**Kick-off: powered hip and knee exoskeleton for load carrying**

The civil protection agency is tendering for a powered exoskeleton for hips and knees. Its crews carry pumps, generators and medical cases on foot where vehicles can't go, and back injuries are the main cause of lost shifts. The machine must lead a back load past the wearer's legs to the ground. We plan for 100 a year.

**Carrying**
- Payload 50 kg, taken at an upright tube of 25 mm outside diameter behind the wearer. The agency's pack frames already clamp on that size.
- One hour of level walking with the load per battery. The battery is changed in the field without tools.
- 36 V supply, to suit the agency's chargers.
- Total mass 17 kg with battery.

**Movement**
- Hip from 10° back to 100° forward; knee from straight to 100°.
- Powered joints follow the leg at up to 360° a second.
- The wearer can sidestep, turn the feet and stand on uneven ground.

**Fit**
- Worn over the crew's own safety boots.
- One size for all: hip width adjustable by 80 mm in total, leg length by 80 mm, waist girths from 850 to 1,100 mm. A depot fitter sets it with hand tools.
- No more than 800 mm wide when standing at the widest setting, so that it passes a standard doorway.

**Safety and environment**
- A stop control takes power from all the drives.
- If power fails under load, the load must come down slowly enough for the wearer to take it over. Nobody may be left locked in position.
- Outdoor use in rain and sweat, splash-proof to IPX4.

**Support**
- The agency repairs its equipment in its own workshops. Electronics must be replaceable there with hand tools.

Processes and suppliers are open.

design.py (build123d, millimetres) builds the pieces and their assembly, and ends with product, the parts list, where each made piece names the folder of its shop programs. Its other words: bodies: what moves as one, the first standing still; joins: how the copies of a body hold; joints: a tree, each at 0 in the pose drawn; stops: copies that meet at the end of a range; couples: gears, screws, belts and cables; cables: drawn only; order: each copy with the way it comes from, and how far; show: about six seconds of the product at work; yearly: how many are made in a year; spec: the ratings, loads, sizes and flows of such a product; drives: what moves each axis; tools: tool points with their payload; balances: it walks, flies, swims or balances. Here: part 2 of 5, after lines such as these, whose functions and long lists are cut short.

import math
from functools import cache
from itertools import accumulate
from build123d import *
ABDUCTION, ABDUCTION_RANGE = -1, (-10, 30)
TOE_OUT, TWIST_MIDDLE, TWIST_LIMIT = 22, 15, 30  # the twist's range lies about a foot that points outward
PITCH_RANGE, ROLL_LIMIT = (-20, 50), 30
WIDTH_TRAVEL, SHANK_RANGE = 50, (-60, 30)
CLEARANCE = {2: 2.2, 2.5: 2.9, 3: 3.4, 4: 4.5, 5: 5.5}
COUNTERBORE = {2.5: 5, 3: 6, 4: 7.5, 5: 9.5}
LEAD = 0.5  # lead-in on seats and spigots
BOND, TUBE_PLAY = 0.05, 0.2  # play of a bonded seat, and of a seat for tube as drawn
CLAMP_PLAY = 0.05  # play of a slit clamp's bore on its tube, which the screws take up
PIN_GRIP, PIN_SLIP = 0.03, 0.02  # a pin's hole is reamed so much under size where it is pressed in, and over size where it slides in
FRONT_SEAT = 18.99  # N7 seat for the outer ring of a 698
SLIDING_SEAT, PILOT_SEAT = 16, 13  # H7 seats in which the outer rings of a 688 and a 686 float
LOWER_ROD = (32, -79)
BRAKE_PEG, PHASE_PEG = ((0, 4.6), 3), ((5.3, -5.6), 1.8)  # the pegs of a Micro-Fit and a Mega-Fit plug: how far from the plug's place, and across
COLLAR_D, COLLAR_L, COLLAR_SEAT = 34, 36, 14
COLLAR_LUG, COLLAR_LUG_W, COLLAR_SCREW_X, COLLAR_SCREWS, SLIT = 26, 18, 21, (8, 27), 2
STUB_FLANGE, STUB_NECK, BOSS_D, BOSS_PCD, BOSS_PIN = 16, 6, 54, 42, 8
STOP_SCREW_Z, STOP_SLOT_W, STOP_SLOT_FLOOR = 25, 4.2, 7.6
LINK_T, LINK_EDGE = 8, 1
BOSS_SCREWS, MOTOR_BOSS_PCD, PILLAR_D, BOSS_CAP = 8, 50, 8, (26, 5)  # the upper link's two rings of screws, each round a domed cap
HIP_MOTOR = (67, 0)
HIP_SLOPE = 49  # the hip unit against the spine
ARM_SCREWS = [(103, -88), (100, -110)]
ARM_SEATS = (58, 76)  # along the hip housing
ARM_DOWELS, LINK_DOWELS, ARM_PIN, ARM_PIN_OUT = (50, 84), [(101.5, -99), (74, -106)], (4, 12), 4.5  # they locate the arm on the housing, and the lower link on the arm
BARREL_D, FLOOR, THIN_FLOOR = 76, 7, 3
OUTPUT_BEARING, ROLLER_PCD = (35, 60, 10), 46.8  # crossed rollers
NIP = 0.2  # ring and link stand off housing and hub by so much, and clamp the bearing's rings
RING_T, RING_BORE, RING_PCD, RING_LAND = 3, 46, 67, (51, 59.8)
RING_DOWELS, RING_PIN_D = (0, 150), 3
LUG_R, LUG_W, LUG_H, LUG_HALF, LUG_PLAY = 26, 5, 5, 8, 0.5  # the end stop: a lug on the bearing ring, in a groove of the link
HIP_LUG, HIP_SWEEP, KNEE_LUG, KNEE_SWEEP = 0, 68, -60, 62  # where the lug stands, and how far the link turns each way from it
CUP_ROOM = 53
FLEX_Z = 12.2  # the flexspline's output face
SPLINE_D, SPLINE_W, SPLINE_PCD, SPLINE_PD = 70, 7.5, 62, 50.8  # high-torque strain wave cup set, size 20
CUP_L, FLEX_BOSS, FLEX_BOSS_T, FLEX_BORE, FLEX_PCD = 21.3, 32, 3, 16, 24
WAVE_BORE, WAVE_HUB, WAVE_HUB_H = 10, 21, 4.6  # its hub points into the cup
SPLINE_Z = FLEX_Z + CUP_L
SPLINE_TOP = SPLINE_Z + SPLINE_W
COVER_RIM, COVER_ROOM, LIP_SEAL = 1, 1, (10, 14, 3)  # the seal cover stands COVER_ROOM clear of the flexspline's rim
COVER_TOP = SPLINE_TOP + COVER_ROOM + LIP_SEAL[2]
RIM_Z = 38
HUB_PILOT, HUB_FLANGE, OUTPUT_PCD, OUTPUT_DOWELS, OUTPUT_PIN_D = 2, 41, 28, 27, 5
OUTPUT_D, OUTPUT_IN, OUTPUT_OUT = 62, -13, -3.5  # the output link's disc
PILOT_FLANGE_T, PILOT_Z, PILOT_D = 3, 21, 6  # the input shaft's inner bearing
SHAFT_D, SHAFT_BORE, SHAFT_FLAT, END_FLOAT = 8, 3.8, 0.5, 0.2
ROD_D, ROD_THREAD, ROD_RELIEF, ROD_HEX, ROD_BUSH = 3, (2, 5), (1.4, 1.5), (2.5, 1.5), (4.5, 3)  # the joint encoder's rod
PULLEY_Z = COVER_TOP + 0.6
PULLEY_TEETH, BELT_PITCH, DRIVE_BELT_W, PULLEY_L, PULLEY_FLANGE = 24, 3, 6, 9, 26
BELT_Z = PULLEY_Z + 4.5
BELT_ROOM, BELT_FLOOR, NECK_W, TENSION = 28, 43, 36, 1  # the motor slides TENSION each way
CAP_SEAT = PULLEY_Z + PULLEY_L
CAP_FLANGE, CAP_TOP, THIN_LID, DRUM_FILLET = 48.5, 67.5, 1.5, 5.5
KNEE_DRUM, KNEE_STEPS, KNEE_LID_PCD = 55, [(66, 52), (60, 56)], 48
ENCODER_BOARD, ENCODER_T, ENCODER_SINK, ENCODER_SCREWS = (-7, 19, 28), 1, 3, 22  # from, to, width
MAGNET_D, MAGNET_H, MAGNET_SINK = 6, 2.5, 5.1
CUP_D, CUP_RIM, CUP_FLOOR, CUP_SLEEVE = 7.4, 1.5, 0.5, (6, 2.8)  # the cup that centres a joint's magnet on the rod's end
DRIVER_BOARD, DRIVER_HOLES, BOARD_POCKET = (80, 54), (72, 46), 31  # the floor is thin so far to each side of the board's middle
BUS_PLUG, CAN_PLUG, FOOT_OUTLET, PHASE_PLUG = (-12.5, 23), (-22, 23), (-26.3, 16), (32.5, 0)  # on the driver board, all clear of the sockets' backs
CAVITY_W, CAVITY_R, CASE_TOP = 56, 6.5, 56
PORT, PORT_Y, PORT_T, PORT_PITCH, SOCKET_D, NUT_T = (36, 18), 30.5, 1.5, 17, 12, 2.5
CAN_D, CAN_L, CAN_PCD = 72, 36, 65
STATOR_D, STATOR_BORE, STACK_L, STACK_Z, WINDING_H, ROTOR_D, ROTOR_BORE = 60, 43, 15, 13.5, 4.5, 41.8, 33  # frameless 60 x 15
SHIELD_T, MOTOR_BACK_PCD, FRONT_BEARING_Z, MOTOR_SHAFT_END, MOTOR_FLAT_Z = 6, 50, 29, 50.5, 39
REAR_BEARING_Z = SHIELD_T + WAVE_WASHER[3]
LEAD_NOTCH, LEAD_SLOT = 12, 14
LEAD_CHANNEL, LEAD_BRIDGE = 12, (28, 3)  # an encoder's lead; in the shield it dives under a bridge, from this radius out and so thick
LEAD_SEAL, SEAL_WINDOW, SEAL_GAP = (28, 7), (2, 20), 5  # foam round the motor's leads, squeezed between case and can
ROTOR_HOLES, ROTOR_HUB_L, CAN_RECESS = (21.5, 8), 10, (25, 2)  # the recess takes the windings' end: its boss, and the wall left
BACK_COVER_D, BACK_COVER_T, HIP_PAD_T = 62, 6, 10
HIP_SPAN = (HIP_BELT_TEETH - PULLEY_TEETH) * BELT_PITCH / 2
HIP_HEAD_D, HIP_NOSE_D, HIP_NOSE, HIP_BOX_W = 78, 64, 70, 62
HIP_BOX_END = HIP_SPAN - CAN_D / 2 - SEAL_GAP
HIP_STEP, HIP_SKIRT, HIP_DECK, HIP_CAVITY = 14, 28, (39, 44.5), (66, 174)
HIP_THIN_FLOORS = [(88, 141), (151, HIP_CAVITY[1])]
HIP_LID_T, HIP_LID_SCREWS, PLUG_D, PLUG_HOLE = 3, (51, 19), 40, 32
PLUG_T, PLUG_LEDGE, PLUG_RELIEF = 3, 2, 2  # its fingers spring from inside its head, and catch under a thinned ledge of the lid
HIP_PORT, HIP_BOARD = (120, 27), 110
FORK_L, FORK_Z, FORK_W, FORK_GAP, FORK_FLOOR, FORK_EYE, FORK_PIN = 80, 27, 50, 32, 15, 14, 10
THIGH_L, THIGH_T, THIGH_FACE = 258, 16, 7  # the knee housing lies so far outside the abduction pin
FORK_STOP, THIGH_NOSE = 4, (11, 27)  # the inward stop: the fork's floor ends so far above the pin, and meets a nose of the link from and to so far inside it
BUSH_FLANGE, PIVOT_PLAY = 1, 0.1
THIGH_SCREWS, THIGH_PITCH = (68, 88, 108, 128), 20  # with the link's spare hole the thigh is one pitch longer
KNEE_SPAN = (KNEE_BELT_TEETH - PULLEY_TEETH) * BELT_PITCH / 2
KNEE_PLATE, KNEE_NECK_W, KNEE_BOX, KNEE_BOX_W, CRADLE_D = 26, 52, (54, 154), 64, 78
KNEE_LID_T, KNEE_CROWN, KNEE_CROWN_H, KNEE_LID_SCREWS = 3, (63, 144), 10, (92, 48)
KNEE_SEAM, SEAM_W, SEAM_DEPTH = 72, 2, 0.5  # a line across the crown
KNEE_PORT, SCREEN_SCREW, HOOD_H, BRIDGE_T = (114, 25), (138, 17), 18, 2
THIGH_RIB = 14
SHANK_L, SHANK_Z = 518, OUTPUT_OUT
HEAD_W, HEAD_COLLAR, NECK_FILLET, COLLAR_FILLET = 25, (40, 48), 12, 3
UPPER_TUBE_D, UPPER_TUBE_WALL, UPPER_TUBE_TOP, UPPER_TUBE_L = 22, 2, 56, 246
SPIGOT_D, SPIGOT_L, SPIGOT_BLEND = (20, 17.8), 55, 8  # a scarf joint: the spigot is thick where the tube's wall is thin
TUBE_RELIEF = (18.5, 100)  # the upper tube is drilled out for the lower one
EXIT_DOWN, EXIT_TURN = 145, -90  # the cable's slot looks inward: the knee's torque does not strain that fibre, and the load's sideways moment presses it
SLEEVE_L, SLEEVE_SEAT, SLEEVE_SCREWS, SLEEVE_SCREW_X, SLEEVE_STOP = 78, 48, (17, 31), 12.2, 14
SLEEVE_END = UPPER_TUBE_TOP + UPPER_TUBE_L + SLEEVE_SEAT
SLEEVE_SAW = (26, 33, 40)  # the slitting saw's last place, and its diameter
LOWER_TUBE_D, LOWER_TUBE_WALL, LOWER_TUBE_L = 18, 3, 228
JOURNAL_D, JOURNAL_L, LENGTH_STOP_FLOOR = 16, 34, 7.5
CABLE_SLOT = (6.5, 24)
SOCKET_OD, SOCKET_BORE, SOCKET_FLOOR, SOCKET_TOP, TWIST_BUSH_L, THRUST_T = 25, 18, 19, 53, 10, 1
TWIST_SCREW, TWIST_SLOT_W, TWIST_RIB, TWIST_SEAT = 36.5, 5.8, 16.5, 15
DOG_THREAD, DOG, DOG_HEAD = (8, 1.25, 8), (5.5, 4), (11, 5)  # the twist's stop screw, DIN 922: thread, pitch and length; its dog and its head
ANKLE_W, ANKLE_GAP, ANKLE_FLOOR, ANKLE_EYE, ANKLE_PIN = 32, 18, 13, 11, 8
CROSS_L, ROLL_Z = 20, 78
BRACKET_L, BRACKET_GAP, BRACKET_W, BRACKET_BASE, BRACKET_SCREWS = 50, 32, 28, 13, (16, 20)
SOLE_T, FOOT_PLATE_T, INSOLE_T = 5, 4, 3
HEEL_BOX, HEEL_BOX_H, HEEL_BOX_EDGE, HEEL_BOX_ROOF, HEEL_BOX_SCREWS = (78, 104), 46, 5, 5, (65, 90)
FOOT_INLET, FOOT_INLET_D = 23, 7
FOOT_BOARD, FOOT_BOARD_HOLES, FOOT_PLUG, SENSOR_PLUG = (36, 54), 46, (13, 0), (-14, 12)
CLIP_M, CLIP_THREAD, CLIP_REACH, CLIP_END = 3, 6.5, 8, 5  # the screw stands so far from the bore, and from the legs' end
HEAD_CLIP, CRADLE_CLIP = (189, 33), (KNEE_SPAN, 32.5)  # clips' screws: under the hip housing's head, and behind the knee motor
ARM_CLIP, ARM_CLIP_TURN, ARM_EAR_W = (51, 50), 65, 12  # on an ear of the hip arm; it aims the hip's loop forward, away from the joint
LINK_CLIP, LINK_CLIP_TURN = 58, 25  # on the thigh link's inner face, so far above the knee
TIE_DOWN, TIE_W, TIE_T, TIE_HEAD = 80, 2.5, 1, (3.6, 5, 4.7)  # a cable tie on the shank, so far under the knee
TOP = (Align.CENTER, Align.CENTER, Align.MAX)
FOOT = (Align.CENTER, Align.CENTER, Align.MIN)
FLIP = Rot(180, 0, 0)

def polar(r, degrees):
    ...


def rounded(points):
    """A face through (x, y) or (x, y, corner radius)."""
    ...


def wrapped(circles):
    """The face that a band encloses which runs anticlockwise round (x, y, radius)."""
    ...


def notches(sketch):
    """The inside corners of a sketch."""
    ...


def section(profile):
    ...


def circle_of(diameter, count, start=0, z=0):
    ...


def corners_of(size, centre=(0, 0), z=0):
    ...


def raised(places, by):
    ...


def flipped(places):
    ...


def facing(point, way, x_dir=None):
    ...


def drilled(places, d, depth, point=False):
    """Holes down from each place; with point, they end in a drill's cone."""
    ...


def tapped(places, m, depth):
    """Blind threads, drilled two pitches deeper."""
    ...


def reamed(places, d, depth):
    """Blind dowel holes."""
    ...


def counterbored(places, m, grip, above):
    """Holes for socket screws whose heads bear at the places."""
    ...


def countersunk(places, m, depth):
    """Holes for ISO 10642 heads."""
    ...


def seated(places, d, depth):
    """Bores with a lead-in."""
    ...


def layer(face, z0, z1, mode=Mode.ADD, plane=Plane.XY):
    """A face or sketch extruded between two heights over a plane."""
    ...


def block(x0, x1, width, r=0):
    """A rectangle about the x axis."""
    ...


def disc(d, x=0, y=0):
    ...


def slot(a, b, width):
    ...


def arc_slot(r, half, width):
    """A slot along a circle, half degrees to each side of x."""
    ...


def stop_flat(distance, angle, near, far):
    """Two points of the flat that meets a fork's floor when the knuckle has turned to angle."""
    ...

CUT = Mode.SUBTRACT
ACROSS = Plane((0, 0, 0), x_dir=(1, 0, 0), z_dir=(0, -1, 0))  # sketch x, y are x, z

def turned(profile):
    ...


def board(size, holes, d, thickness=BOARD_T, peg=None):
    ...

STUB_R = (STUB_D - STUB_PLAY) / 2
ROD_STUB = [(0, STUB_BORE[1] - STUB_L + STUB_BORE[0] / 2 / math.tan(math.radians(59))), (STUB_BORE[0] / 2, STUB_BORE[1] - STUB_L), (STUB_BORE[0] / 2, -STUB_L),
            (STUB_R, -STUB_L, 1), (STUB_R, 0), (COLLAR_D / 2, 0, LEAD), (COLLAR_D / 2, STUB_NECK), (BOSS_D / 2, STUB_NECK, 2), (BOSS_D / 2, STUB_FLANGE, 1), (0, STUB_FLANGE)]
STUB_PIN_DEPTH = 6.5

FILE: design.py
@cache
def make_rod_stub():
    first, ease = STOP_SCREW_Z - COLLAR_L, STOP_SLOT_W / 2 - 2
    with BuildPart() as stub:
        revolve(section(ROD_STUB), Axis.Z)
        drilled(circle_of(BOSS_PCD, BOSS_SCREWS, 180 / BOSS_SCREWS, STUB_FLANGE), 4, STUB_FLANGE - STUB_NECK)
        drilled(circle_of(BOSS_PCD, BOSS_SCREWS // 2, 0, STUB_FLANGE), CLEARANCE[4], STUB_FLANGE - STUB_NECK)
        reamed([Pos(0, 0, STUB_FLANGE)], BOSS_PIN + PIN_SLIP, STUB_PIN_DEPTH + 0.5)
        layer(slot((first - ease, 0), (first - WIDTH_TRAVEL + ease, 0), STOP_SLOT_W), STOP_SLOT_FLOOR, STUB_R + 1, CUT, Plane.ZY)  # the stop screw runs here
    return stub.part


HIP_TURN = 90 + HIP_SLOPE
HIP_PIVOT = tuple(Vector(HIP_MOTOR) - Vector(polar(HIP_SPAN, HIP_TURN)))[:2]
ARM_ENDS, ARM_PINS = [[tuple(Vector(HIP_PIVOT) + Vector(polar(x, HIP_TURN)))[:2] for x in places] for places in (ARM_SEATS, ARM_DOWELS)]
ARM_EAR = tuple(Vector(HIP_PIVOT) + Vector(ARM_CLIP[0], -ARM_CLIP[1]).rotate(Axis.Z, HIP_TURN))[:2]
LINK_HOLES = circle_of(BOSS_PCD, BOSS_SCREWS, 180 / BOSS_SCREWS) + [Pos(*HIP_MOTOR) * at for at in circle_of(MOTOR_BOSS_PCD, BOSS_SCREWS, HIP_TURN)]
LOWER_LINK_HOLES = [Pos(*LOWER_ROD) * at for at in circle_of(BOSS_PCD, BOSS_SCREWS // 2)]
CAP_RECESS = (BOSS_PIN + 4, 2)  # over the pin's end


def link(outline):
    with BuildPart() as plate:
        layer(outline, -LINK_T / 2, LINK_T / 2)
        chamfer([e for face in plate.faces().filter_by(Axis.Z) for e in face.edges()], LINK_EDGE)
    return plate.part


@cache
def make_upper_link():
    with BuildPart() as plate:
        add(link(wrapped([(0, 0, BOSS_D / 2), (*HIP_MOTOR, 33)])))
        drilled(raised(LINK_HOLES, LINK_T / 2), CLEARANCE[4], LINK_T)
        drilled([Pos(0, 0, LINK_T / 2), Pos(*HIP_MOTOR, LINK_T / 2)], BOSS_PIN - PIN_GRIP, LINK_T)
    return plate.part


@cache
def make_boss_cap():
    """A domed cover over the end of each pin in the upper link."""
    (d, height), (bore, depth) = BOSS_CAP, CAP_RECESS
    with BuildPart() as cap:
        Cylinder(d / 2, height, align=FOOT)
        fillet(cap.faces().sort_by(Axis.Z)[-1].edges(), height - 1)
        Cylinder(bore / 2, depth, align=FOOT, mode=CUT)
    return cap.part


@cache
def make_lower_link():
    with BuildPart() as plate:
        add(link(wrapped([(*LOWER_ROD, BOSS_D / 2), (62, -90, 28), (*ARM_SCREWS[1], 9), (*ARM_SCREWS[0], 9)])))
        drilled(raised(LOWER_LINK_HOLES, LINK_T / 2), 4, LINK_T)
        drilled([Pos(*p, LINK_T / 2) for p in ARM_SCREWS], CLEARANCE[5], LINK_T)
        drilled([Pos(*LOWER_ROD, LINK_T / 2)], BOSS_PIN - PIN_GRIP, LINK_T)
        drilled([Pos(*p, LINK_T / 2) for p in LINK_DOWELS], ARM_PIN[0] + PIN_SLIP, LINK_T)
    return plate.part


@cache
def make_hip_arm():
    with BuildSketch() as outline:
        add(wrapped([(70, -108, 13), (112, -106, 21), (*ARM_ENDS[0], 13), (*ARM_ENDS[1], 13), (*ARM_SCREWS[0], 9)]))
        add(slot(ARM_ENDS[0], ARM_EAR, ARM_EAR_W))  # carries a cable clip
        fillet(notches(outline), CAVITY_R)
    with BuildPart() as arm:
        add(link(outline.sketch))
        drilled([Pos(*ARM_EAR, LINK_T / 2)], CLIP_M, LINK_T)
        drilled([Pos(*p, LINK_T / 2) for p in ARM_SCREWS], 5, LINK_T)
        drilled([Pos(*p, LINK_T / 2) for p in ARM_ENDS], CLEARANCE[5], LINK_T)
        drilled([Pos(*p, LINK_T / 2) for p in ARM_PINS + LINK_DOWELS], ARM_PIN[0] - PIN_GRIP, LINK_T)
    return arm.part


SHIELD_SCREWS = flipped(circle_of(CAN_PCD, 4, 45, 2.7))
MOTOR_BACK_HOLES = flipped(circle_of(MOTOR_BACK_PCD, 4, 45))
MOTOR_FRONT_HOLES = circle_of(CAN_PCD, 6, 30)
ENCODER_HOLES = [Pos(0, j * ENCODER_SCREWS / 2) for j in (1, -1)]
MOTOR_BACK = Rot(0, 180, 0)  # looks out of the motor's back, x toward the driver
STACK_TOP = STACK_Z + STACK_L
MOTOR_CAN = [(STATOR_D / 2 + BOND / 2, SHIELD_T, LEAD), (CAN_D / 2, SHIELD_T, 0.3), (CAN_D / 2, CAN_L, 0.3), (8, CAN_L), (8, FRONT_BEARING_Z + 6), (FRONT_SEAT / 2, FRONT_BEARING_Z + 6),
             (FRONT_SEAT / 2, FRONT_BEARING_Z, LEAD), (STATOR_D / 2 - 1, FRONT_BEARING_Z), (STATOR_D / 2 - 1, STACK_TOP), (STATOR_D / 2 + BOND / 2, STACK_TOP)]
MOTOR_SHIELD = [(6.3, 0), (CAN_D / 2, 0, 0.3), (CAN_D / 2, SHIELD_T, 0.3), (STATOR_D / 2, SHIELD_T), (STATOR_D / 2, SHIELD_T + 2, LEAD), (13.5, SHIELD_T + 2), (13.5, REAR_BEARING_Z + 5, LEAD),
                (SLIDING_SEAT / 2, REAR_BEARING_Z + 5, LEAD), (SLIDING_SEAT / 2, SHIELD_T), (6.3, SHIELD_T)]
ROTOR_SEAT, ROTOR_SHOULDER = (ROTOR_BORE - 0.04) / 2, STACK_Z - 1
ROTOR_SHAFT = [(0, MAGNET_SINK + MAGNET_H), (3.05, MAGNET_SINK + MAGNET_H), (3.05, MAGNET_SINK), (SHAFT_D / 2, MAGNET_SINK, 0.3), (SHAFT_D / 2, REAR_BEARING_Z + 5), (5, REAR_BEARING_Z + 5), (5, ROTOR_SHOULDER),
               (17.5, ROTOR_SHOULDER), (17.5, STACK_Z), (ROTOR_SEAT, STACK_Z), (ROTOR_SEAT, STACK_Z + ROTOR_HUB_L, LEAD), (5.5, STACK_Z + ROTOR_HUB_L), (5.5, FRONT_BEARING_Z), (SHAFT_D / 2, FRONT_BEARING_Z),
               (SHAFT_D / 2, MOTOR_SHAFT_END, LEAD), (0, MOTOR_SHAFT_END)]
BACK_COVER = [(0, 0), (BACK_COVER_D / 2, 0, 0.3), (BACK_COVER_D / 2, BACK_COVER_T, 1), (0, BACK_COVER_T)]
BACK_COVER_GRIP = 1.8


def encoder_pocket(face, reach):
    """Room for an encoder board under a face, for its chip, and for its plug and lead out to reach."""
    x0, x1, width = ENCODER_BOARD
    layer(block(x0 - 0.5, x1 + 0.5, width + 1, 3.2), -ENCODER_SINK, 0, CUT, Plane(face))
    layer(block(x0, x1 - 4, 15, 2.2), -ENCODER_SINK - 1.9, 0, CUT, Plane(face))
    layer(block(10, reach, LEAD_CHANNEL, 2.2), -ENCODER_SINK - 3.6, 0, CUT, Plane(face))
    tapped(raised([face * at for at in ENCODER_HOLES], -ENCODER_SINK), 2, 4)


@cache
def make_motor_can():
    with BuildPart() as can:
        revolve(section(MOTOR_CAN), Axis.Z)
        layer(disc(STATOR_D - 2) - disc(CAN_RECESS[0]), FRONT_BEARING_Z, CAN_L - CAN_RECESS[1], CUT)
        tapped(raised(MOTOR_FRONT_HOLES, CAN_L), 2.5, 8)
        tapped(flipped(circle_of(CAN_PCD, 4, 45, SHIELD_T)), 2.5, 6)
        layer(block(-CAN_D, -STATOR_BORE / 2, 10), SHIELD_T, SHIELD_T + LEAD_NOTCH, CUT)  # the phase leads leave here
    return can.part


@cache
def make_motor_shield():
    """Its back is whole outside the back cover: the encoder's lead leaves on the inner side, into the lead seal's window."""
    reach, bridge = LEAD_BRIDGE
    with BuildPart() as shield:
        revolve(section(MOTOR_SHIELD), Axis.Z)
        encoder_pocket(MOTOR_BACK, reach)
        layer(block(-CAN_D, 6 - reach, LEAD_CHANNEL, 2.2), bridge, SHIELD_T + 2, CUT)
        counterbored(SHIELD_SCREWS, 2.5, SHIELD_T, 3)
        drilled(MOTOR_BACK_HOLES, 4, SHIELD_T + 2)
    return shield.part


def shaft_flat(z0, z1, d=SHAFT_D):
    """The flat on which set screws bear, toward x."""
    layer(block(d / 2 - SHAFT_FLAT, d, d), z0, z1, CUT)


@cache
def make_rotor_shaft():
    with BuildPart() as shaft:
        revolve(section(ROTOR_SHAFT), Axis.Z)
        drilled(circle_of(ROTOR_HOLES[0], 6, 0, FRONT_BEARING_Z), ROTOR_HOLES[1], FRONT_BEARING_Z)
        shaft_flat(MOTOR_FLAT_Z, MOTOR_SHAFT_END)
    return shaft.part


@cache
def make_motor_back_cover():
    with BuildPart() as cover:
        revolve(section(BACK_COVER), Axis.Z)
        counterbored(circle_of(MOTOR_BACK_PCD, 4, 45, BACK_COVER_GRIP), 4, BACK_COVER_GRIP, BACK_COVER_T)
    return cover.part


@cache
def make_hip_pad():
    with BuildPart() as pad:
        Cylinder(BACK_COVER_D / 2 - 1, HIP_PAD_T, align=FOOT)
    return pad.part


@cache
def make_lead_seal():
    """x along the can, from its back."""
    with BuildPart() as seal:
        layer(block(0, CAN_L, LEAD_SEAL[0], 1) - block(*SEAL_WINDOW, LEAD_SLOT, 1), 0, LEAD_SEAL[1])
    return seal.part


@cache
def make_encoder_board():
    x0, x1, width = ENCODER_BOARD
    with BuildPart() as laminate:
        layer(block(x0, x1, width, 3), 0, ENCODER_T)
        drilled(raised(ENCODER_HOLES, ENCODER_T), CLEARANCE[2], ENCODER_T)
    return laminate.part


@cache
def make_driver_board():
    return board(DRIVER_BOARD, corners_of(DRIVER_HOLES), 3.2, peg=(PHASE_PLUG, *PHASE_PEG))


HUB_R, BEARING_R, BEARING_W = OUTPUT_BEARING[0] / 2, OUTPUT_BEARING[1] / 2, OUTPUT_BEARING[2]
RING_SCREWS = flipped(circle_of(RING_PCD, 12, 15, -RING_T))
RING_PINS = [Pos(*polar(RING_PCD / 2, a)) for a in RING_DOWELS]
SPLINE_HOLES, SPLINE_THREAD = circle_of(SPLINE_PCD, 16), 8.5
SPLINE_SCREWS = raised([at for k, at in enumerate(SPLINE_HOLES) if k % 4 != 2], SPLINE_TOP + COVER_RIM)
CAP_SCREWS = raised(SPLINE_HOLES[2::4], CAP_FLANGE)  # the drum's screws take the other four holes
FLEX_HOLES = circle_of(FLEX_PCD, 8, 22.5)
OUTPUT_SCREWS = flipped([at for k, at in enumerate(circle_of(OUTPUT_PCD, 8, 0, -HUB_PILOT - 6)) if k % 4])
OUTPUT_PINS = circle_of(OUTPUT_DOWELS, 2, 0, -HUB_PILOT)
FLEX_TOP, HUB_FLOOR, HUB_PIN_HOLE = FLEX_Z + FLEX_BOSS_T, FLEX_Z - 3, OUTPUT_PIN_D - 0.02
BEARING_RING = [(RING_BORE / 2, -RING_T), (BARREL_D / 2, -RING_T, LEAD), (BARREL_D / 2, -NIP), (RING_LAND[1] / 2, -NIP), (RING_LAND[1] / 2, 0), (RING_LAND[0] / 2, 0), (RING_LAND[0] / 2, -NIP), (RING_BORE / 2, -NIP)]
OUTPUT_HUB = [(0, -HUB_PILOT), (HUB_R, -HUB_PILOT, LEAD), (HUB_R, BEARING_W), (HUB_FLANGE / 2, BEARING_W), (HUB_FLANGE / 2, FLEX_Z - 0.9), (FLEX_BOSS / 2, FLEX_Z - 0.9), (FLEX_BOSS / 2, FLEX_Z),
              (FLEX_BORE / 2, FLEX_Z, 0.3), (FLEX_BORE / 2, HUB_FLOOR), (0, HUB_FLOOR)]
PILOT_HUB = [(2, FLEX_Z - 2), (FLEX_BORE / 2 - 0.01, FLEX_Z - 2, 0.3), (FLEX_BORE / 2 - 0.01, FLEX_TOP), (FLEX_BOSS / 2, FLEX_TOP, 0.3), (FLEX_BOSS / 2, FLEX_TOP + PILOT_FLANGE_T, 0.3), (7.6, FLEX_TOP + PILOT_FLANGE_T),
             (7.6, PILOT_Z + 5), (PILOT_SEAT / 2, PILOT_Z + 5, 0.3), (PILOT_SEAT / 2, PILOT_Z), (5.5, PILOT_Z), (5.5, PILOT_Z - 1), (2, PILOT_Z - 1)]
INPUT_END, MAGNET_ROOM, WAVE_Z = CAP_SEAT + 4, (6.8, 2.4), SPLINE_Z - WAVE_HUB_H  # the shaft's end stays clear of the magnet cup as it floats
ROD_BUSH_Z = INPUT_END - MAGNET_ROOM[1] - ROD_BUSH[1]
INPUT_SHAFT = [(SHAFT_BORE / 2, PILOT_Z), (PILOT_D / 2, PILOT_Z, 0.3), (PILOT_D / 2, PILOT_Z + 5), (3.9, PILOT_Z + 5), (3.9, WAVE_Z - 1.5), (6, WAVE_Z - 1.5), (6, WAVE_Z), (WAVE_BORE / 2, WAVE_Z),
               (WAVE_BORE / 2, PULLEY_Z, 0.4), (SHAFT_D / 2, PULLEY_Z), (SHAFT_D / 2, INPUT_END, 0.3), (MAGNET_ROOM[0] / 2, INPUT_END), (MAGNET_ROOM[0] / 2, INPUT_END - MAGNET_ROOM[1]),
               (ROD_BUSH[0] / 2, INPUT_END - MAGNET_ROOM[1]), (ROD_BUSH[0] / 2, ROD_BUSH_Z), (SHAFT_BORE / 2, ROD_BUSH_Z)]
WAVE_FLAT, PULLEY_FLAT = (WAVE_Z + 0.3, SPLINE_Z), (BELT_Z - 2.5, BELT_Z + 2.5)
ROD_L = CAP_TOP - MAGNET_SINK - MAGNET_H - HUB_FLOOR
ENCODER_ROD = [(0, -ROD_THREAD[1]), (ROD_THREAD[0] / 2, -ROD_THREAD[1], 0.25), (ROD_THREAD[0] / 2, -ROD_RELIEF[1]), (ROD_RELIEF[0] / 2, -ROD_RELIEF[1]), (ROD_RELIEF[0] / 2, 0), (ROD_D / 2, 0), (ROD_D / 2, ROD_L), (0, ROD_L)]
CUP_BORE, CUP_SEAT = ROD_D + 2 * BOND, MAGNET_D + 2 * BOND
MAGNET_CUP = [(CUP_BORE / 2, -CUP_SLEEVE[1]), (CUP_SLEEVE[0] / 2, -CUP_SLEEVE[1]), (CUP_SLEEVE[0] / 2, -CUP_FLOOR), (CUP_D / 2, -CUP_FLOOR), (CUP_D / 2, CUP_RIM), (CUP_SEAT / 2, CUP_RIM), (CUP_SEAT / 2, 0), (CUP_BORE / 2, 0)]
SEAL_COVER = [(LIP_SEAL[1] / 2, SPLINE_TOP + COVER_ROOM, 0.3), (CUP_ROOM / 2, SPLINE_TOP + COVER_ROOM), (CUP_ROOM / 2, SPLINE_TOP), (SPLINE_D / 2 - 0.2, SPLINE_TOP), (SPLINE_D / 2 - 0.2, SPLINE_TOP + COVER_RIM),
              (SPLINE_PCD / 2 - 3, SPLINE_TOP + COVER_RIM), (SPLINE_PCD / 2 - 3, COVER_TOP, LEAD), (LIP_SEAL[1] / 2, COVER_TOP)]
COVER_HOLES, COVER_HOLE = raised(SPLINE_HOLES, SPLINE_TOP + COVER_RIM), 3.2


@cache
def make_bearing_ring():
    with BuildPart() as ring:
        revolve(section(BEARING_RING), Axis.Z)
        layer(arc_slot(LUG_R, LUG_HALF, LUG_W), -RING_T - LUG_H, -RING_T)
        countersunk(RING_SCREWS, 3, RING_T)
        drilled(RING_PINS, RING_PIN_D - 0.02, RING_T)
    return ring.part


@cache
def make_output_hub():
    with BuildPart() as hub:
        revolve(section(OUTPUT_HUB), Axis.Z)
        tapped(raised(FLEX_HOLES, FLEX_Z), 5, 7.5)
        tapped([Pos(0, 0, HUB_FLOOR)], ROD_THREAD[0], ROD_THREAD[1] + 1)
        tapped(raised(OUTPUT_SCREWS, -6), 4, 7.5)
        reamed(flipped(OUTPUT_PINS), HUB_PIN_HOLE, OUTPUT_PIN_D + 0.2)
    return hub.part


@cache
def make_pilot_hub():
    """Clamps the flexspline, centres it on the output hub and carries the input shaft's inner bearing."""
    with BuildPart() as hub:
        revolve(section(PILOT_HUB), Axis.Z)
        drilled(raised(FLEX_HOLES, FLEX_TOP + PILOT_FLANGE_T), CLEARANCE[5], PILOT_FLANGE_T)
    return hub.part


@cache
def make_input_shaft():
    with BuildPart() as shaft:
        revolve(section(INPUT_SHAFT), Axis.Z)
        shaft_flat(*WAVE_FLAT, WAVE_BORE)
        shaft_flat(*PULLEY_FLAT)
    return shaft.part


@cache
def make_encoder_rod():
    """Screwed into the output hub up to its shoulder, which sets the magnet's height; a bush in the input shaft centres its top."""
    with BuildPart() as rod:
        revolve(section(ENCODER_ROD), Axis.Z)
        layer(disc(2 * ROD_D) - hexagon(ROD_HEX[0]), ROD_L - ROD_HEX[1], ROD_L, CUT)  # for a nut driver
    return rod.part


@cache
def make_magnet_cup():
    """Bonded on the encoder rod, flush with its end at z = 0. It holds a solid disc magnet wholly above the drum's steel bearing."""
    return turned(MAGNET_CUP)


@cache
def make_seal_cover():
    """Keeps the reducer's grease from the belt."""
    with BuildPart() as cover:
        revolve(section(SEAL_COVER), Axis.Z)
        drilled(COVER_HOLES, COVER_HOLE, COVER_RIM)
    return cover.part


def barrel_seats(lug):
    """The seats of the output bearing and the circular spline, and holes for the ring's dowels as it lies on the right and on the left."""
    seated([FLIP], 2 * BEARING_R, BEARING_W)
    seated([Pos(0, 0, RIM_Z)], SPLINE_D, RIM_Z - SPLINE_Z)
    layer(disc(CUP_ROOM), 0, RIM_Z, CUT)
    tapped([Rot(0, 0, lug) * at for at in raised(RING_SCREWS, -RING_T)], 3, 6.5)
    reamed(flipped([Rot(0, 0, turn) * at for turn in sorted({lug, -lug}) for at in RING_PINS]), RING_PIN_D + PIN_SLIP, 3.5)
    tapped(raised(SPLINE_HOLES, SPLINE_Z), 3, SPLINE_THREAD)


def seal_pocket(wall, span):
    """Room for the lead seal, between a case's end wall and the motor."""
    return block(wall, span, LEAD_SEAL[0] + 2 * CAVITY_R, CAVITY_R)


def port_places(port, side, y):
    return [facing((port[0] + j * PORT_PITCH / 2, side * y, port[1]), (0, side, 0), (j, 0, 0)) for j in (1, -1)]


def port_windows(port):
    for side in (1, -1):
        layer(block(-PORT[0] / 2 - 0.2, PORT[0] / 2 + 0.2, PORT[1] + 0.4, 3.2), PORT_Y, PORT_Y + 10, CUT, Plane((port[0], 0, port[1]), (1, 0, 0), (0, side, 0)))
        drilled(port_places(port, side, PORT_Y), SOCKET_D + 0.2, PORT_Y - CAVITY_W / 2)


def port_plate(holes):
    with BuildPart() as plate:
        layer(block(-PORT[0] / 2, PORT[0] / 2, PORT[1], 3.2), 0, PORT_T)
        if holes:
            drilled([Pos(j * PORT_PITCH / 2, 0, PORT_T) for j in (1, -1)], SOCKET_D + 0.4, PORT_T)
    return plate.part


@cache
def make_port_plate():
    return port_plate(True)


@cache
def make_blank_plate():
    return port_plate(False)


def keyhole(d, reach, width=NECK_W, r=4):
    """A drum with a neck along x."""
    with BuildSketch() as outline:
        Circle(d / 2)
        add(block(0, reach, width))
        fillet(notches(outline), r)
    return outline.sketch

def drum_inside(room, lid_screws):
    """What both drum caps hold: the pilot on the circular spline, the belt's way, the outer bearing and the encoder."""
    seated([Pos(0, 0, RIM_Z) * FLIP], SPLINE_D + 0.02, COVER_TOP + 0.3 - RIM_Z)
    layer(disc(room) + block(0, BARREL_D, BELT_ROOM), RIM_Z, CAP_SEAT, CUT)
    seated([Pos(0, 0, CAP_SEAT) * FLIP], SLIDING_SEAT, 5 + END_FLOAT)
    layer(disc(13), CAP_SEAT, CAP_TOP, CUT)
    encoder_pocket(Pos(0, 0, CAP_TOP), 34)
    layer(slot((25, 0), (30, 0), 7), CAP_SEAT, CAP_TOP, CUT)
    counterbored(CAP_SCREWS, 3, 5, CAP_TOP)
    tapped(raised(lid_screws, CAP_TOP), 2.5, 6)


def output_face(sweep):
    """The face by which a link sits on an output hub, with the groove whose ends meet the lug."""
    layer(disc(HUB_FLANGE), OUTPUT_OUT, 0)
    seated([Pos(0, 0, 0)], 2 * HUB_R + 0.02, HUB_PILOT + NIP)
    counterbored(OUTPUT_SCREWS, 4, 6, 10)
    reamed(raised(OUTPUT_PINS, -NIP), OUTPUT_PIN_D + PIN_SLIP, OUTPUT_PIN_D + 0.2)
    layer(arc_slot(LUG_R, sweep + LUG_HALF, LUG_W + LUG_PLAY), OUTPUT_OUT - LUG_H, OUTPUT_OUT, CUT)


BRIDGE_SCREWS = [MOTOR_FRONT_HOLES[0], MOTOR_FRONT_HOLES[-1]]


@cache
def make_bridge_plate():
    """Covers the gap between a drum or hood and the case beside it."""
    with BuildPart() as plate:
        layer(block(16, 41, 42, 4), 0, BRIDGE_T)
        drilled(raised(BRIDGE_SCREWS, BRIDGE_T), CLEARANCE[2.5], BRIDGE_T)
    return plate.part


# ================================================================ hip unit
HIP_LID_HOLES = [Pos(HIP_LID_SCREWS[0], j * HIP_LID_SCREWS[1], CASE_TOP) for j in (1, -1)]
HIP_PILLARS = [Pos(HIP_SPAN, 0) * at for at in circle_of(MOTOR_BOSS_PCD, BOSS_SCREWS, 0, CASE_TOP)]
HIP_DRUM_SCREWS = [MOTOR_FRONT_HOLES[k] for k in (2, 3)]
HEAD_CLIP_HOLES = flipped([Pos(HEAD_CLIP[0], j * HEAD_CLIP[1], HIP_SKIRT) for j in (-1, 1)])  # one for each leg


def hip_outline():
    return wrapped([(HIP_NOSE, 0, HIP_NOSE_D / 2), (HIP_SPAN, 0, HIP_HEAD_D / 2)])


def travel_slot(at, width):
    return at * slot((-TENSION, 0), (TENSION, 0), width)


@cache
def make_hip_housing():
    motor = Pos(HIP_SPAN, 0)
    with BuildPart() as housing:
        layer(keyhole(BARREL_D, HIP_BOX_END, HIP_BOX_W, CAVITY_R), 0, RIM_Z)
        layer(hip_outline() & block(0, HIP_BOX_END, HIP_HEAD_D), HIP_STEP, HIP_SKIRT)
        layer(hip_outline(), HIP_SKIRT, CASE_TOP)
        layer(travel_slot(motor, CAN_D + 0.6) + seal_pocket(HIP_BOX_END, HIP_SPAN), 0, HIP_DECK[0], CUT)
        layer(wrapped([(105, 0, 30), (HIP_SPAN, 0, HIP_HEAD_D / 2 - 2.7)]), HIP_DECK[1], CASE_TOP, CUT)
        for at in HIP_PILLARS:
            layer(disc(PILLAR_D, *tuple(at.position)[:2]), HIP_DECK[1], CASE_TOP)
        layer(block(*HIP_CAVITY, CAVITY_W, CAVITY_R) + block(41, HIP_CAVITY[1], BELT_ROOM, CAVITY_R), FLOOR, CASE_TOP, CUT)
        layer(block(0, HIP_NOSE, BELT_ROOM), RIM_Z, CASE_TOP, CUT)
        layer(slot((HIP_CAVITY[1] - 5, 0), (HIP_BOX_END + 1, 0), LEAD_SLOT), THIN_FLOOR, CASE_TOP, CUT)  # the motor's leads
        for x0, x1 in HIP_THIN_FLOORS:
            layer(block(x0, x1, CAVITY_W, CAVITY_R), THIN_FLOOR, FLOOR, CUT)
        layer(disc(PLUG_HOLE + 4, HIP_NOSE), CASE_TOP - 2, CASE_TOP, CUT)  # the belt plug's fingers
        layer(disc(PULLEY_FLANGE + 4, HIP_SPAN), *HIP_DECK, CUT)
        for at in MOTOR_FRONT_HOLES:
            layer(travel_slot(motor * at, CLEARANCE[2.5]), *HIP_DECK, CUT)
        barrel_seats(HIP_LUG)
        port_windows(HIP_PORT)
        tapped(HIP_PILLARS, 4, 10.5)
        tapped(HIP_LID_HOLES, 3, 6.5)
        tapped(HEAD_CLIP_HOLES, CLIP_M, CLIP_THREAD)
        drilled(corners_of(DRIVER_HOLES, (HIP_BOARD, 0), FLOOR), 3, FLOOR)
        drilled([Pos(x, 0, FLOOR) for x in ARM_SEATS], 5, FLOOR)
        drilled([Pos(x, 0, FLOOR) for x in ARM_DOWELS], ARM_PIN[0] + PIN_SLIP, FLOOR)
    return housing.part


@cache
def make_hip_lid():
    top = CASE_TOP + HIP_LID_T
    with BuildPart() as lid:
        layer(hip_outline(), CASE_TOP, top)
        chamfer(lid.faces().sort_by(Axis.Z)[-1].edges(), 1.5)
        drilled(raised(HIP_PILLARS, HIP_LID_T), CLEARANCE[4], HIP_LID_T)
        drilled([Pos(HIP_SPAN, 0, top)], BOSS_PIN + PIN_SLIP, HIP_LID_T)
        seated([Pos(HIP_NOSE, 0, top)], PLUG_HOLE, HIP_LID_T)
        layer(disc(PLUG_HOLE + 2, HIP_NOSE), CASE_TOP, top - PLUG_LEDGE, CUT)
        countersunk(raised(HIP_LID_HOLES, HIP_LID_T), 3, HIP_LID_T)
    return lid.part


@cache
def make_belt_plug():
    """Closes the hole through which the belt's tension is tried; six fingers catch in the lid with ramps of 30 degrees and end 1.5 above the belt, and a notch takes a blade."""
    r, under, finger, barb, land = PLUG_HOLE / 2 - 0.15, -PLUG_LEDGE - 0.15, 1.2, 0.45, 0.2
    ramp = barb / math.tan(math.radians(30))
    tip = under - 2 * ramp - land
    with BuildPart() as plug:
        revolve(section([(r - finger, PLUG_RELIEF), (r - finger, tip), (r, tip), (r + barb, tip + ramp), (r + barb, under - ramp), (r, under), (r, PLUG_RELIEF)]), Axis.Z)
        with Locations((0, 0, PLUG_RELIEF)), PolarLocations(r, 6):
            Box(6, 10, 10, align=TOP, mode=CUT)
        revolve(section([(0, PLUG_RELIEF), (r + 1, PLUG_RELIEF), (r + 1, 0), (PLUG_D / 2, 0), (PLUG_D / 2, PLUG_T, 1), (0, PLUG_T)]), Axis.Z)
        layer(block(PLUG_D / 2 - 2, PLUG_D, 8), 0, 0.8, CUT)
    return plug.part


def hip_drum_outline():
    return keyhole(BARREL_D, 46, r=DRUM_FILLET) - disc(HIP_NOSE_D + 1, HIP_NOSE)


@cache
def make_hip_drum():
    with BuildPart() as drum:
        layer(hip_drum_outline(), RIM_Z, CAP_TOP)
        drum_inside(54, HIP_DRUM_SCREWS + BRIDGE_SCREWS)
    return drum.part


@cache
def make_hip_drum_lid():
    with BuildPart() as lid:
        layer(hip_drum_outline(), 0, THIN_LID)
        drilled(raised(HIP_DRUM_SCREWS + BRIDGE_SCREWS, THIN_LID), CLEARANCE[2.5], THIN_LID)
    return lid.part


FORK_SET = facing((-FORK_L - FORK_EYE, (FORK_W + FORK_GAP) / 4, FORK_Z), (-1, 0, 0))  # a set screw in one ear of each fork locks its pin


@cache
def make_hip_fork():
    """In the drive's coordinates; it reaches down (-x) and out under the barrel."""
    top, bottom, outer = FORK_EYE - FORK_L, -FORK_EYE - FORK_L, FORK_Z + FORK_EYE
    side_view = rounded([(0, OUTPUT_IN), (0, OUTPUT_OUT), (top, OUTPUT_OUT, 22), (top, outer, FORK_EYE), (bottom, outer, FORK_EYE), (bottom, FORK_Z - 11, FORK_EYE), (top, OUTPUT_IN, 22)])
    with BuildPart() as fork:
        layer(side_view, -FORK_W / 2, FORK_W / 2, plane=ACROSS)
        layer(keyhole(OUTPUT_D, -BARREL_D / 2, FORK_W, CAVITY_R), OUTPUT_IN, OUTPUT_OUT)
        layer(block(-2 * FORK_L, 0, FORK_GAP), FORK_Z - FORK_FLOOR, FORK_L, CUT)
        layer(block(-2 * FORK_L, FORK_STOP - FORK_L, FORK_GAP), OUTPUT_IN, FORK_Z, CUT)  # room for the thigh link's nose
        output_face(HIP_SWEEP)
        for side in (1, -1):
            seated([facing((-FORK_L, side * FORK_W / 2, FORK_Z), (0, side, 0))], FORK_PIN + PIN_SLIP, FORK_W / 2)
        drilled([FORK_SET], 3, FORK_EYE)
    return fork.part


THIGH_W = FORK_GAP - 2 * (BUSH_FLANGE + PIVOT_PLAY)
THIGH_HOLES = [THIGH_SCREWS[0] - THIGH_PITCH, *THIGH_SCREWS]
THIGH_GRIP = 9
LINK_CLIP_HOLE = Pos(LINK_CLIP - THIGH_L, 0, THIGH_FACE - THIGH_T) * FLIP


@cache
def make_thigh_link():
    """About the abduction pin: x up, z outward. On one leg the load can rest on its nose, with 150 N m: 7 kN on 330 mm2."""
    root, tip = stop_flat(FORK_STOP, ABDUCTION_RANGE[0], -THIGH_NOSE[0], -THIGH_NOSE[1])
    outward = stop_flat(FORK_FLOOR, ABDUCTION_RANGE[1] - 90, FORK_STOP + 1, FORK_EYE - 1)
    end, inner = THIGH_HOLES[0] - 9 - THIGH_L, THIGH_FACE - THIGH_T
    side_view = rounded([(end, inner, 2), (-32, inner, 40), (tip[0] - 6, tip[1], 4), tip, (*root, 5.5), *outward, (14, 13, 12), (-8, 13, 10), (-22, THIGH_FACE, 10), (end, THIGH_FACE, 2)])
    with BuildPart() as thigh:
        layer(side_view, -THIGH_W / 2, THIGH_W / 2, plane=ACROSS)
        for side in (1, -1):
            seated([facing((0, side * THIGH_W / 2, 0), (0, side, 0))], FORK_PIN + 2, THIGH_W)
        counterbored(flipped([Pos(x - THIGH_L, 0, THIGH_FACE - THIGH_GRIP) for x in THIGH_HOLES]), 5, THIGH_GRIP, THIGH_T)
        tapped([LINK_CLIP_HOLE], CLIP_M, CLIP_THREAD)
    return thigh.part


# ================================================================ knee unit
KNEE_MIDDLE = sum(KNEE_BOX) / 2
KNEE_DRUM_SCREWS = circle_of(KNEE_LID_PCD, 4, 45)
KNEE_MOTOR_GRIP = 2.8
SCREEN_HOLES = [facing((SCREEN_SCREW[0], j * KNEE_BOX_W / 2, SCREEN_SCREW[1]), (0, j, 0)) for j in (1, -1)]  # their screws join the cables' screens to the case
CRADLE_CLIP_HOLES = flipped([Pos(CRADLE_CLIP[0], j * CRADLE_CLIP[1]) for j in (-1, 1)])  # one for each leg
HOOD_SCREWS = raised(MOTOR_FRONT_HOLES[1:-1], HOOD_H - 2.7)


@cache
def make_knee_housing():
    motor, (low, high) = Pos(KNEE_SPAN, 0), KNEE_BOX
    half = [(0, KNEE_NECK_W / 2), (low - 10, KNEE_NECK_W / 2, 8), (low, KNEE_BOX_W / 2, 6), (KNEE_SPAN, KNEE_BOX_W / 2)]
    with BuildSketch() as plate:
        add(rounded([(x, -y, *r) for x, y, *r in half] + half[::-1]))
        add([disc(BARREL_D), disc(CRADLE_D, KNEE_SPAN)])
        fillet(notches(plate), CAVITY_R)
    with BuildSketch() as neck:
        add([disc(BARREL_D), block(0, high, NECK_W), block(low, high, KNEE_BOX_W, 3)])
        fillet(notches(neck), 5.5)
    with BuildPart() as housing:
        layer(plate.sketch, 0, KNEE_PLATE)
        layer(neck.sketch, KNEE_PLATE, RIM_Z)
        layer(block(low, high, KNEE_BOX_W, 3), RIM_Z, CASE_TOP)
        layer(block(low + 8, high - 8, CAVITY_W, CAVITY_R) + block(high - 20, KNEE_SPAN, LEAD_SLOT) + seal_pocket(high, KNEE_SPAN) + travel_slot(motor, CAN_D + 0.6), FLOOR, CASE_TOP, CUT)
        layer(block(0, KNEE_SPAN, BELT_ROOM), BELT_FLOOR, CASE_TOP, CUT)
        layer(block(41, high - 20, BELT_ROOM, CAVITY_R), FLOOR, CASE_TOP, CUT)
        layer(disc(MOTOR_BACK_PCD - 14, KNEE_SPAN), THIN_FLOOR, FLOOR, CUT)
        for j in (1, -1):  # a rib stays for the thigh's screws
            layer(Pos(KNEE_MIDDLE, j * (CAVITY_W + THIGH_RIB) / 4) * block(-BOARD_POCKET, BOARD_POCKET, (CAVITY_W - THIGH_RIB) / 2, CAVITY_R), THIN_FLOOR, FLOOR, CUT)
        for at in circle_of(MOTOR_BACK_PCD, 4, 45):
            layer(travel_slot(motor * at, CLEARANCE[4]), 0, FLOOR, CUT)
            layer(travel_slot(motor * at, COUNTERBORE[4]), 0, FLOOR - KNEE_MOTOR_GRIP, CUT)
        barrel_seats(KNEE_LUG)
        port_windows(KNEE_PORT)
        tapped(corners_of(KNEE_LID_SCREWS, (KNEE_MIDDLE, 0), CASE_TOP), 3, 6.5)
        drilled(corners_of(DRIVER_HOLES, (KNEE_MIDDLE, 0), FLOOR), 3, FLOOR)
        drilled([Pos(x, 0, FLOOR) for x in THIGH_SCREWS], 5, FLOOR)
        drilled(SCREEN_HOLES, 3, (KNEE_BOX_W - CAVITY_W) / 2)
        drilled(CRADLE_CLIP_HOLES, CLIP_M, FLOOR)
    return housing.part


@cache
def make_knee_lid():
    with BuildPart() as lid:
        layer(block(*KNEE_BOX, KNEE_BOX_W, 3), CASE_TOP, CASE_TOP + KNEE_LID_T)
        layer(block(*KNEE_CROWN, KNEE_BOX_W, 4), CASE_TOP + KNEE_LID_T, CASE_TOP + KNEE_CROWN_H)
        chamfer(lid.faces().sort_by(Axis.Z)[-1].edges(), 2.5)
        layer(block(KNEE_SEAM - SEAM_W / 2, KNEE_SEAM + SEAM_W / 2, KNEE_BOX_W), CASE_TOP + KNEE_CROWN_H - SEAM_DEPTH, CASE_TOP + KNEE_CROWN_H, CUT)
        layer(block(KNEE_CROWN[0] + 3, KNEE_CROWN[1] - 3, CAVITY_W, CAVITY_R), CASE_TOP, CASE_TOP + KNEE_CROWN_H - 2.5, CUT)
        drilled(corners_of(KNEE_LID_SCREWS, (KNEE_MIDDLE, 0), CASE_TOP + KNEE_LID_T), CLEARANCE[3], KNEE_LID_T)
    return lid.part


KNEE_NECK = KNEE_BOX[0] - 0.3


@cache
def make_knee_drum():
    with BuildPart() as drum:
        steps = [(BARREL_D, CAP_FLANGE), *KNEE_STEPS, (KNEE_DRUM, CAP_TOP)]
        for low, (d, high) in zip([RIM_Z] + [z for _, z in steps], steps):
            layer(keyhole(d, KNEE_NECK, r=DRUM_FILLET), low, high)
        drilled(flipped(CAP_SCREWS), COUNTERBORE[3] + 0.6, CAP_TOP)
        drum_inside(44, KNEE_DRUM_SCREWS)
    return drum.part


@cache
def make_knee_drum_lid():
    with BuildPart() as lid:
        layer(keyhole(KNEE_DRUM, KNEE_NECK, r=DRUM_FILLET), 0, THIN_LID)
        drilled(raised(KNEE_DRUM_SCREWS, THIN_LID), CLEARANCE[2.5], THIN_LID)
    return lid.part


@cache
def make_motor_hood():
    """Covers the knee motor's pulley; x toward the driver box."""
    with BuildPart() as hood:
        layer(keyhole(CAN_D, KNEE_SPAN - KNEE_BOX[1] - TENSION - 0.3, 40), 0, HOOD_H)
        layer(disc(56), 0, HOOD_H - 2.4, CUT)
        layer(block(0, CAN_D, BELT_ROOM - 1), 0, HOOD_H - 6, CUT)
        counterbored(HOOD_SCREWS, 2.5, HOOD_H, 3)
        drilled(raised(BRIDGE_SCREWS, HOOD_H), CLEARANCE[2.5], HOOD_H)
    return hood.part


# ================================================================ shank and ankle
SPIGOT_END = UPPER_TUBE_TOP + SPIGOT_L


def spigot_radius(down):
    return (SPIGOT_D[0] + (SPIGOT_D[1] - SPIGOT_D[0]) * (down - UPPER_TUBE_TOP) / SPIGOT_L) / 2


@cache
def make_shank_head():
    """In the drive's coordinates. The upper tube is bonded on its tapered spigot, which runs into the collar by a blend, with no shoulder."""
    (top, low), r = HEAD_COLLAR, HEAD_W / 2
    end_view = Plane((0, 0, SHANK_Z), (0, 1, 0), (-1, 0, 0))
    round_spigot = rounded([(spigot_radius(SPIGOT_END), SPIGOT_END), (spigot_radius(low), low, SPIGOT_BLEND), (HEAD_W, low), (HEAD_W, SPIGOT_END)])
    with BuildPart() as head:
        layer(keyhole(OUTPUT_D, -top, HEAD_W, NECK_FILLET), SHANK_Z - r, OUTPUT_OUT)
        layer(wrapped([(0, 0, r), (r, r, 0), (-r, r, 0)]), top - COLLAR_FILLET, SPIGOT_END, plane=end_view)
        layer(rounded([(-top, OUTPUT_OUT, COLLAR_FILLET), (0, OUTPUT_OUT), (0, HEAD_W), (-top, HEAD_W)]), -HEAD_W, HEAD_W, CUT, ACROSS)
        add(end_view * Solid.revolve(Plane.XZ * round_spigot, 360, Axis.Z), mode=CUT)
        output_face(KNEE_SWEEP)
    return head.part


def front_slot(a, b, width, floor=2):
    """A slot in the front wall of an upright tube, between two points (across, up)."""
    layer(slot(a, b, width), floor, 20, CUT, ACROSS)


UPPER_EXIT, UPPER_BORE = UPPER_TUBE_TOP + UPPER_TUBE_L - EXIT_DOWN, UPPER_TUBE_D - 2 * UPPER_TUBE_WALL
UPPER_TUBE = [(TUBE_RELIEF[0] / 2, 0), (UPPER_TUBE_D / 2, 0), (UPPER_TUBE_D / 2, UPPER_TUBE_L), ((SPIGOT_D[0] + TUBE_PLAY) / 2, UPPER_TUBE_L), (UPPER_BORE / 2, UPPER_TUBE_L - SPIGOT_L),
              (UPPER_BORE / 2, TUBE_RELIEF[1]), (TUBE_RELIEF[0] / 2, TUBE_RELIEF[1])]
TIE_Z = UPPER_TUBE_TOP + UPPER_TUBE_L - TIE_DOWN
LOWER_TUBE_END = SHANK_L - SOCKET_FLOOR - THRUST_T
LOWER_EXIT = SOCKET_TOP - SOCKET_FLOOR + 30
TWIST_Z, TWIST_END = TWIST_SCREW - SOCKET_FLOOR - THRUST_T, TWIST_LIMIT - math.degrees(math.asin((TWIST_SLOT_W - DOG[0]) / JOURNAL_D))
TWIST_ENDS = [Rot(0, 0, j * TWIST_END) * facing((0, -JOURNAL_D / 2, TWIST_Z), (0, -1, 0)) for j in (1, -1)]
LOWER_BORE = LOWER_TUBE_D - 2 * LOWER_TUBE_WALL
LOWER_TUBE = [(LOWER_BORE / 2, 0), (JOURNAL_D / 2, 0, LEAD), (JOURNAL_D / 2, JOURNAL_L), (LOWER_TUBE_D / 2, JOURNAL_L), (LOWER_TUBE_D / 2, LOWER_TUBE_L), (LOWER_BORE / 2, LOWER_TUBE_L)]


@cache
def make_upper_shank_tube():
    """z up, the front at -y."""
    with BuildPart() as shank:
        revolve(section(UPPER_TUBE), Axis.Z)
        front_slot((0, UPPER_EXIT - CABLE_SLOT[1] / 2), (0, UPPER_EXIT + CABLE_SLOT[1] / 2), CABLE_SLOT[0])
    return shank.part


def slotted_lower_tube():
    stop, ease = LOWER_TUBE_END - SLEEVE_END + SLEEVE_STOP, STOP_SLOT_W / 2 - 2
    with BuildPart() as shank:
        revolve(section(LOWER_TUBE), Axis.Z)
        front_slot((0, stop + SHANK_RANGE[0] + ease), (0, stop + SHANK_RANGE[1] - ease), STOP_SLOT_W, LENGTH_STOP_FLOOR)  # stops the length; blind, so that the tube stays a ring under its clamp
        front_slot((-2.3, TWIST_Z), (2.3, TWIST_Z), TWIST_SLOT_W)  # the twist stop screw's dog runs here
        front_slot((0, LOWER_EXIT - CABLE_SLOT[1] / 2), (0, LOWER_EXIT + CABLE_SLOT[1] / 2), CABLE_SLOT[0])
    return shank.part


@cache
def make_lower_shank_tube():
    """Ground all over, for its sleeve and its bushes. Two radial holes end the twist's slot, so that the screw's dog bears on the whole wall."""
    with BuildPart() as shank:
        add(slotted_lower_tube())
        drilled(TWIST_ENDS, TWIST_SLOT_W, JOURNAL_D / 2)
    return shank.part


SHANK_SLEEVE = [((LOWER_TUBE_D + CLAMP_PLAY) / 2, 0, LEAD), (13, 0, LEAD), (13, 3), (13.8, 3), (13.8, 6), (14.5, 6), (14.5, 10), (16, 10, 1), (16, 40, 1), (13.5, 40), (13.5, 45), (15, 45, 1), (15, 68),
                (14.5, 68), (14.5, SLEEVE_L, 1),
                ((UPPER_TUBE_D + TUBE_PLAY) / 2, SLEEVE_L, LEAD), ((UPPER_TUBE_D + TUBE_PLAY) / 2, SLEEVE_SEAT), ((LOWER_TUBE_D + CLAMP_PLAY) / 2, SLEEVE_SEAT)]
SLEEVE_CLAMPS = [facing((SLEEVE_SCREW_X, -5, z), (0, -1, 0)) for z in SLEEVE_SCREWS]
SLEEVE_SET = facing((0, -16, SLEEVE_STOP), (0, -1, 0))


def shank_sleeve_blank():
    with BuildPart() as sleeve:
        revolve(section(SHANK_SLEEVE), Axis.Z)
        counterbored(SLEEVE_CLAMPS, 4, 5, 12)
        drilled(SLEEVE_CLAMPS, 4, 20)
        drilled([SLEEVE_SET], 4, 10)
    return sleeve.part


@cache
def make_shank_sleeve():
    x, z, saw = SLEEVE_SAW
    with BuildPart() as sleeve:
        add(shank_sleeve_blank())
        layer(slot((x, -saw), (x, z), saw), -SLIT / 2, SLIT / 2, CUT, ACROSS)
    return sleeve.part


TWIST_SET = facing((TWIST_SCREW, -TWIST_RIB, 0), (0, -1, 0))
PITCH_SET = facing((0, ANKLE_EYE + 1, (ANKLE_W + ANKLE_GAP) / 4), (0, 1, 0))


@cache
def make_ankle_fork():
    """About the pitch pin: x up, y to the rear."""
    top, half, up = SOCKET_FLOOR + 2, SOCKET_OD / 2 + 0.5, Plane.YZ
    with BuildPart() as fork:
        layer(wrapped([(0, 0, ANKLE_EYE), (top, -TWIST_RIB - 0.5, 0), (top, half, 0)]), -ANKLE_W / 2, ANKLE_W / 2)
        layer(block(-ANKLE_W, ANKLE_FLOOR, 2 * ANKLE_W), -ANKLE_GAP / 2, ANKLE_GAP / 2, CUT)
        seat = [(2 - TWIST_RIB, j * (TWIST_SEAT / 2 - 2), 2) for j in (1, -1)]
        layer(wrapped([(0, 0, SOCKET_OD / 2), *seat]), top, SOCKET_TOP, plane=up)  # thicker in front, and flat for the stop screw's head
        chamfer(fork.faces().sort_by(Axis.X)[-1].edges(), 1)
        seated([facing((SOCKET_TOP, 0, 0), (1, 0, 0))], SOCKET_BORE, SOCKET_TOP - SOCKET_FLOOR)
        drilled([TWIST_SET], DOG_THREAD[0], TWIST_RIB)
        drilled([PITCH_SET], 3, ANKLE_EYE + 1)
        for side in (1, -1):
            seated([facing((0, 0, side * ANKLE_W / 2), (0, 0, side))], ANKLE_PIN + PIN_SLIP, ANKLE_W / 2)
    return fork.part


CROSS_W = ANKLE_GAP - 2 * (BUSH_FLANGE + PIVOT_PLAY)
CROSS_D = BRACKET_GAP - 2 * (BUSH_FLANGE + PIVOT_PLAY)
HEEL_TOP = SOLE_T + FOOT_PLATE_T + HEEL_BOX_H
ROLL_SET = Pos(0, -(BRACKET_L + BRACKET_GAP) / 4, ROLL_Z - HEEL_TOP + ANKLE_EYE)


@cache
def make_ankle_cross():
    """Pitch bore along z, roll bore along y."""
    down, up = stop_flat(ANKLE_FLOOR, -PITCH_RANGE[0], 3, 10), stop_flat(ANKLE_FLOOR, -PITCH_RANGE[1], -3, -7)
    roll = [(-CROSS_L - x, z) for x, z in stop_flat(ROLL_Z - HEEL_TOP - BRACKET_BASE, ROLL_LIMIT, 0.5, 8)]
    with BuildPart() as cross:
        layer(rounded([(-2 * CROSS_L, CROSS_D / 2), (-2 * CROSS_L, -CROSS_D / 2), (up[1][0] - 3, -CROSS_D / 2), up[1], up[0], down[0], down[1], (down[1][0] - 3, CROSS_D / 2)]), -CROSS_W / 2, CROSS_W / 2)
        layer(rounded([(CROSS_L, roll[1][1]), roll[1], roll[0], *[(x, -z) for x, z in roll], (CROSS_L, -roll[1][1])]), -CROSS_D, CROSS_D, Mode.INTERSECT, ACROSS)
        for side in (1, -1):
            seated([facing((0, 0, side * CROSS_W / 2), (0, 0, side)), facing((-CROSS_L, side * CROSS_D / 2, 0), (0, side, 0))], ANKLE_PIN + 2, CROSS_D)
    return cross.part


@cache
def make_ankle_bracket():
    """Stands on z = 0, the roll pin along y."""
    pin, half = ROLL_Z - HEEL_TOP, BRACKET_W / 2
    with BuildPart() as bracket:
        layer(wrapped([(1 - half, 1, 1), (half - 1, 1, 1), (0, pin, ANKLE_EYE)]), -BRACKET_L / 2, BRACKET_L / 2, plane=ACROSS)
        layer(block(-BRACKET_W, BRACKET_W, BRACKET_GAP), BRACKET_BASE, 2 * pin, CUT)
        drilled(corners_of(BRACKET_SCREWS, z=BRACKET_BASE), 4, BRACKET_BASE)
        for side in (1, -1):
            seated([facing((0, side * BRACKET_L / 2, pin), (0, side, 0))], ANKLE_PIN + PIN_SLIP, BRACKET_L / 2)
        drilled([ROLL_SET], 3, ANKLE_EYE)
    return bracket.part


# ================================================================ foot
FOOT_BOARD_SCREWS = [Pos(0, j * FOOT_BOARD_HOLES / 2) for j in (1, -1)]


@cache
def make_heel_box():
    """Stands open on the foot plate at z = 0."""
    w, l = HEEL_BOX
    with BuildPart() as box:
        layer(block(-w / 2, w / 2, l, HEEL_BOX_EDGE + 1), 0, HEEL_BOX_H)
        chamfer(box.faces().sort_by(Axis.Z)[-1].edges(), HEEL_BOX_EDGE)
        layer(block(3 - w / 2, w / 2 - 3, l - 30, CAVITY_R) + block(13 - w / 2, w / 2 - 13, l - 6, CAVITY_R), 0, HEEL_BOX_H - HEEL_BOX_ROOF, CUT)
        layer(block(-w, 0, 14), 0, INSOLE_T, CUT)  # the sensors' leads
        tapped(flipped(corners_of(HEEL_BOX_SCREWS)), 4, 8)
        drilled(corners_of(BRACKET_SCREWS, z=HEEL_BOX_H), CLEARANCE[4], HEEL_BOX_ROOF)
        drilled([Pos(FOOT_INLET, 0, HEEL_BOX_H)], FOOT_INLET_D, HEEL_BOX_ROOF)
    return box.part


@cache
def make_foot_board():
    return board(FOOT_BOARD, FOOT_BOARD_SCREWS, 3.2)
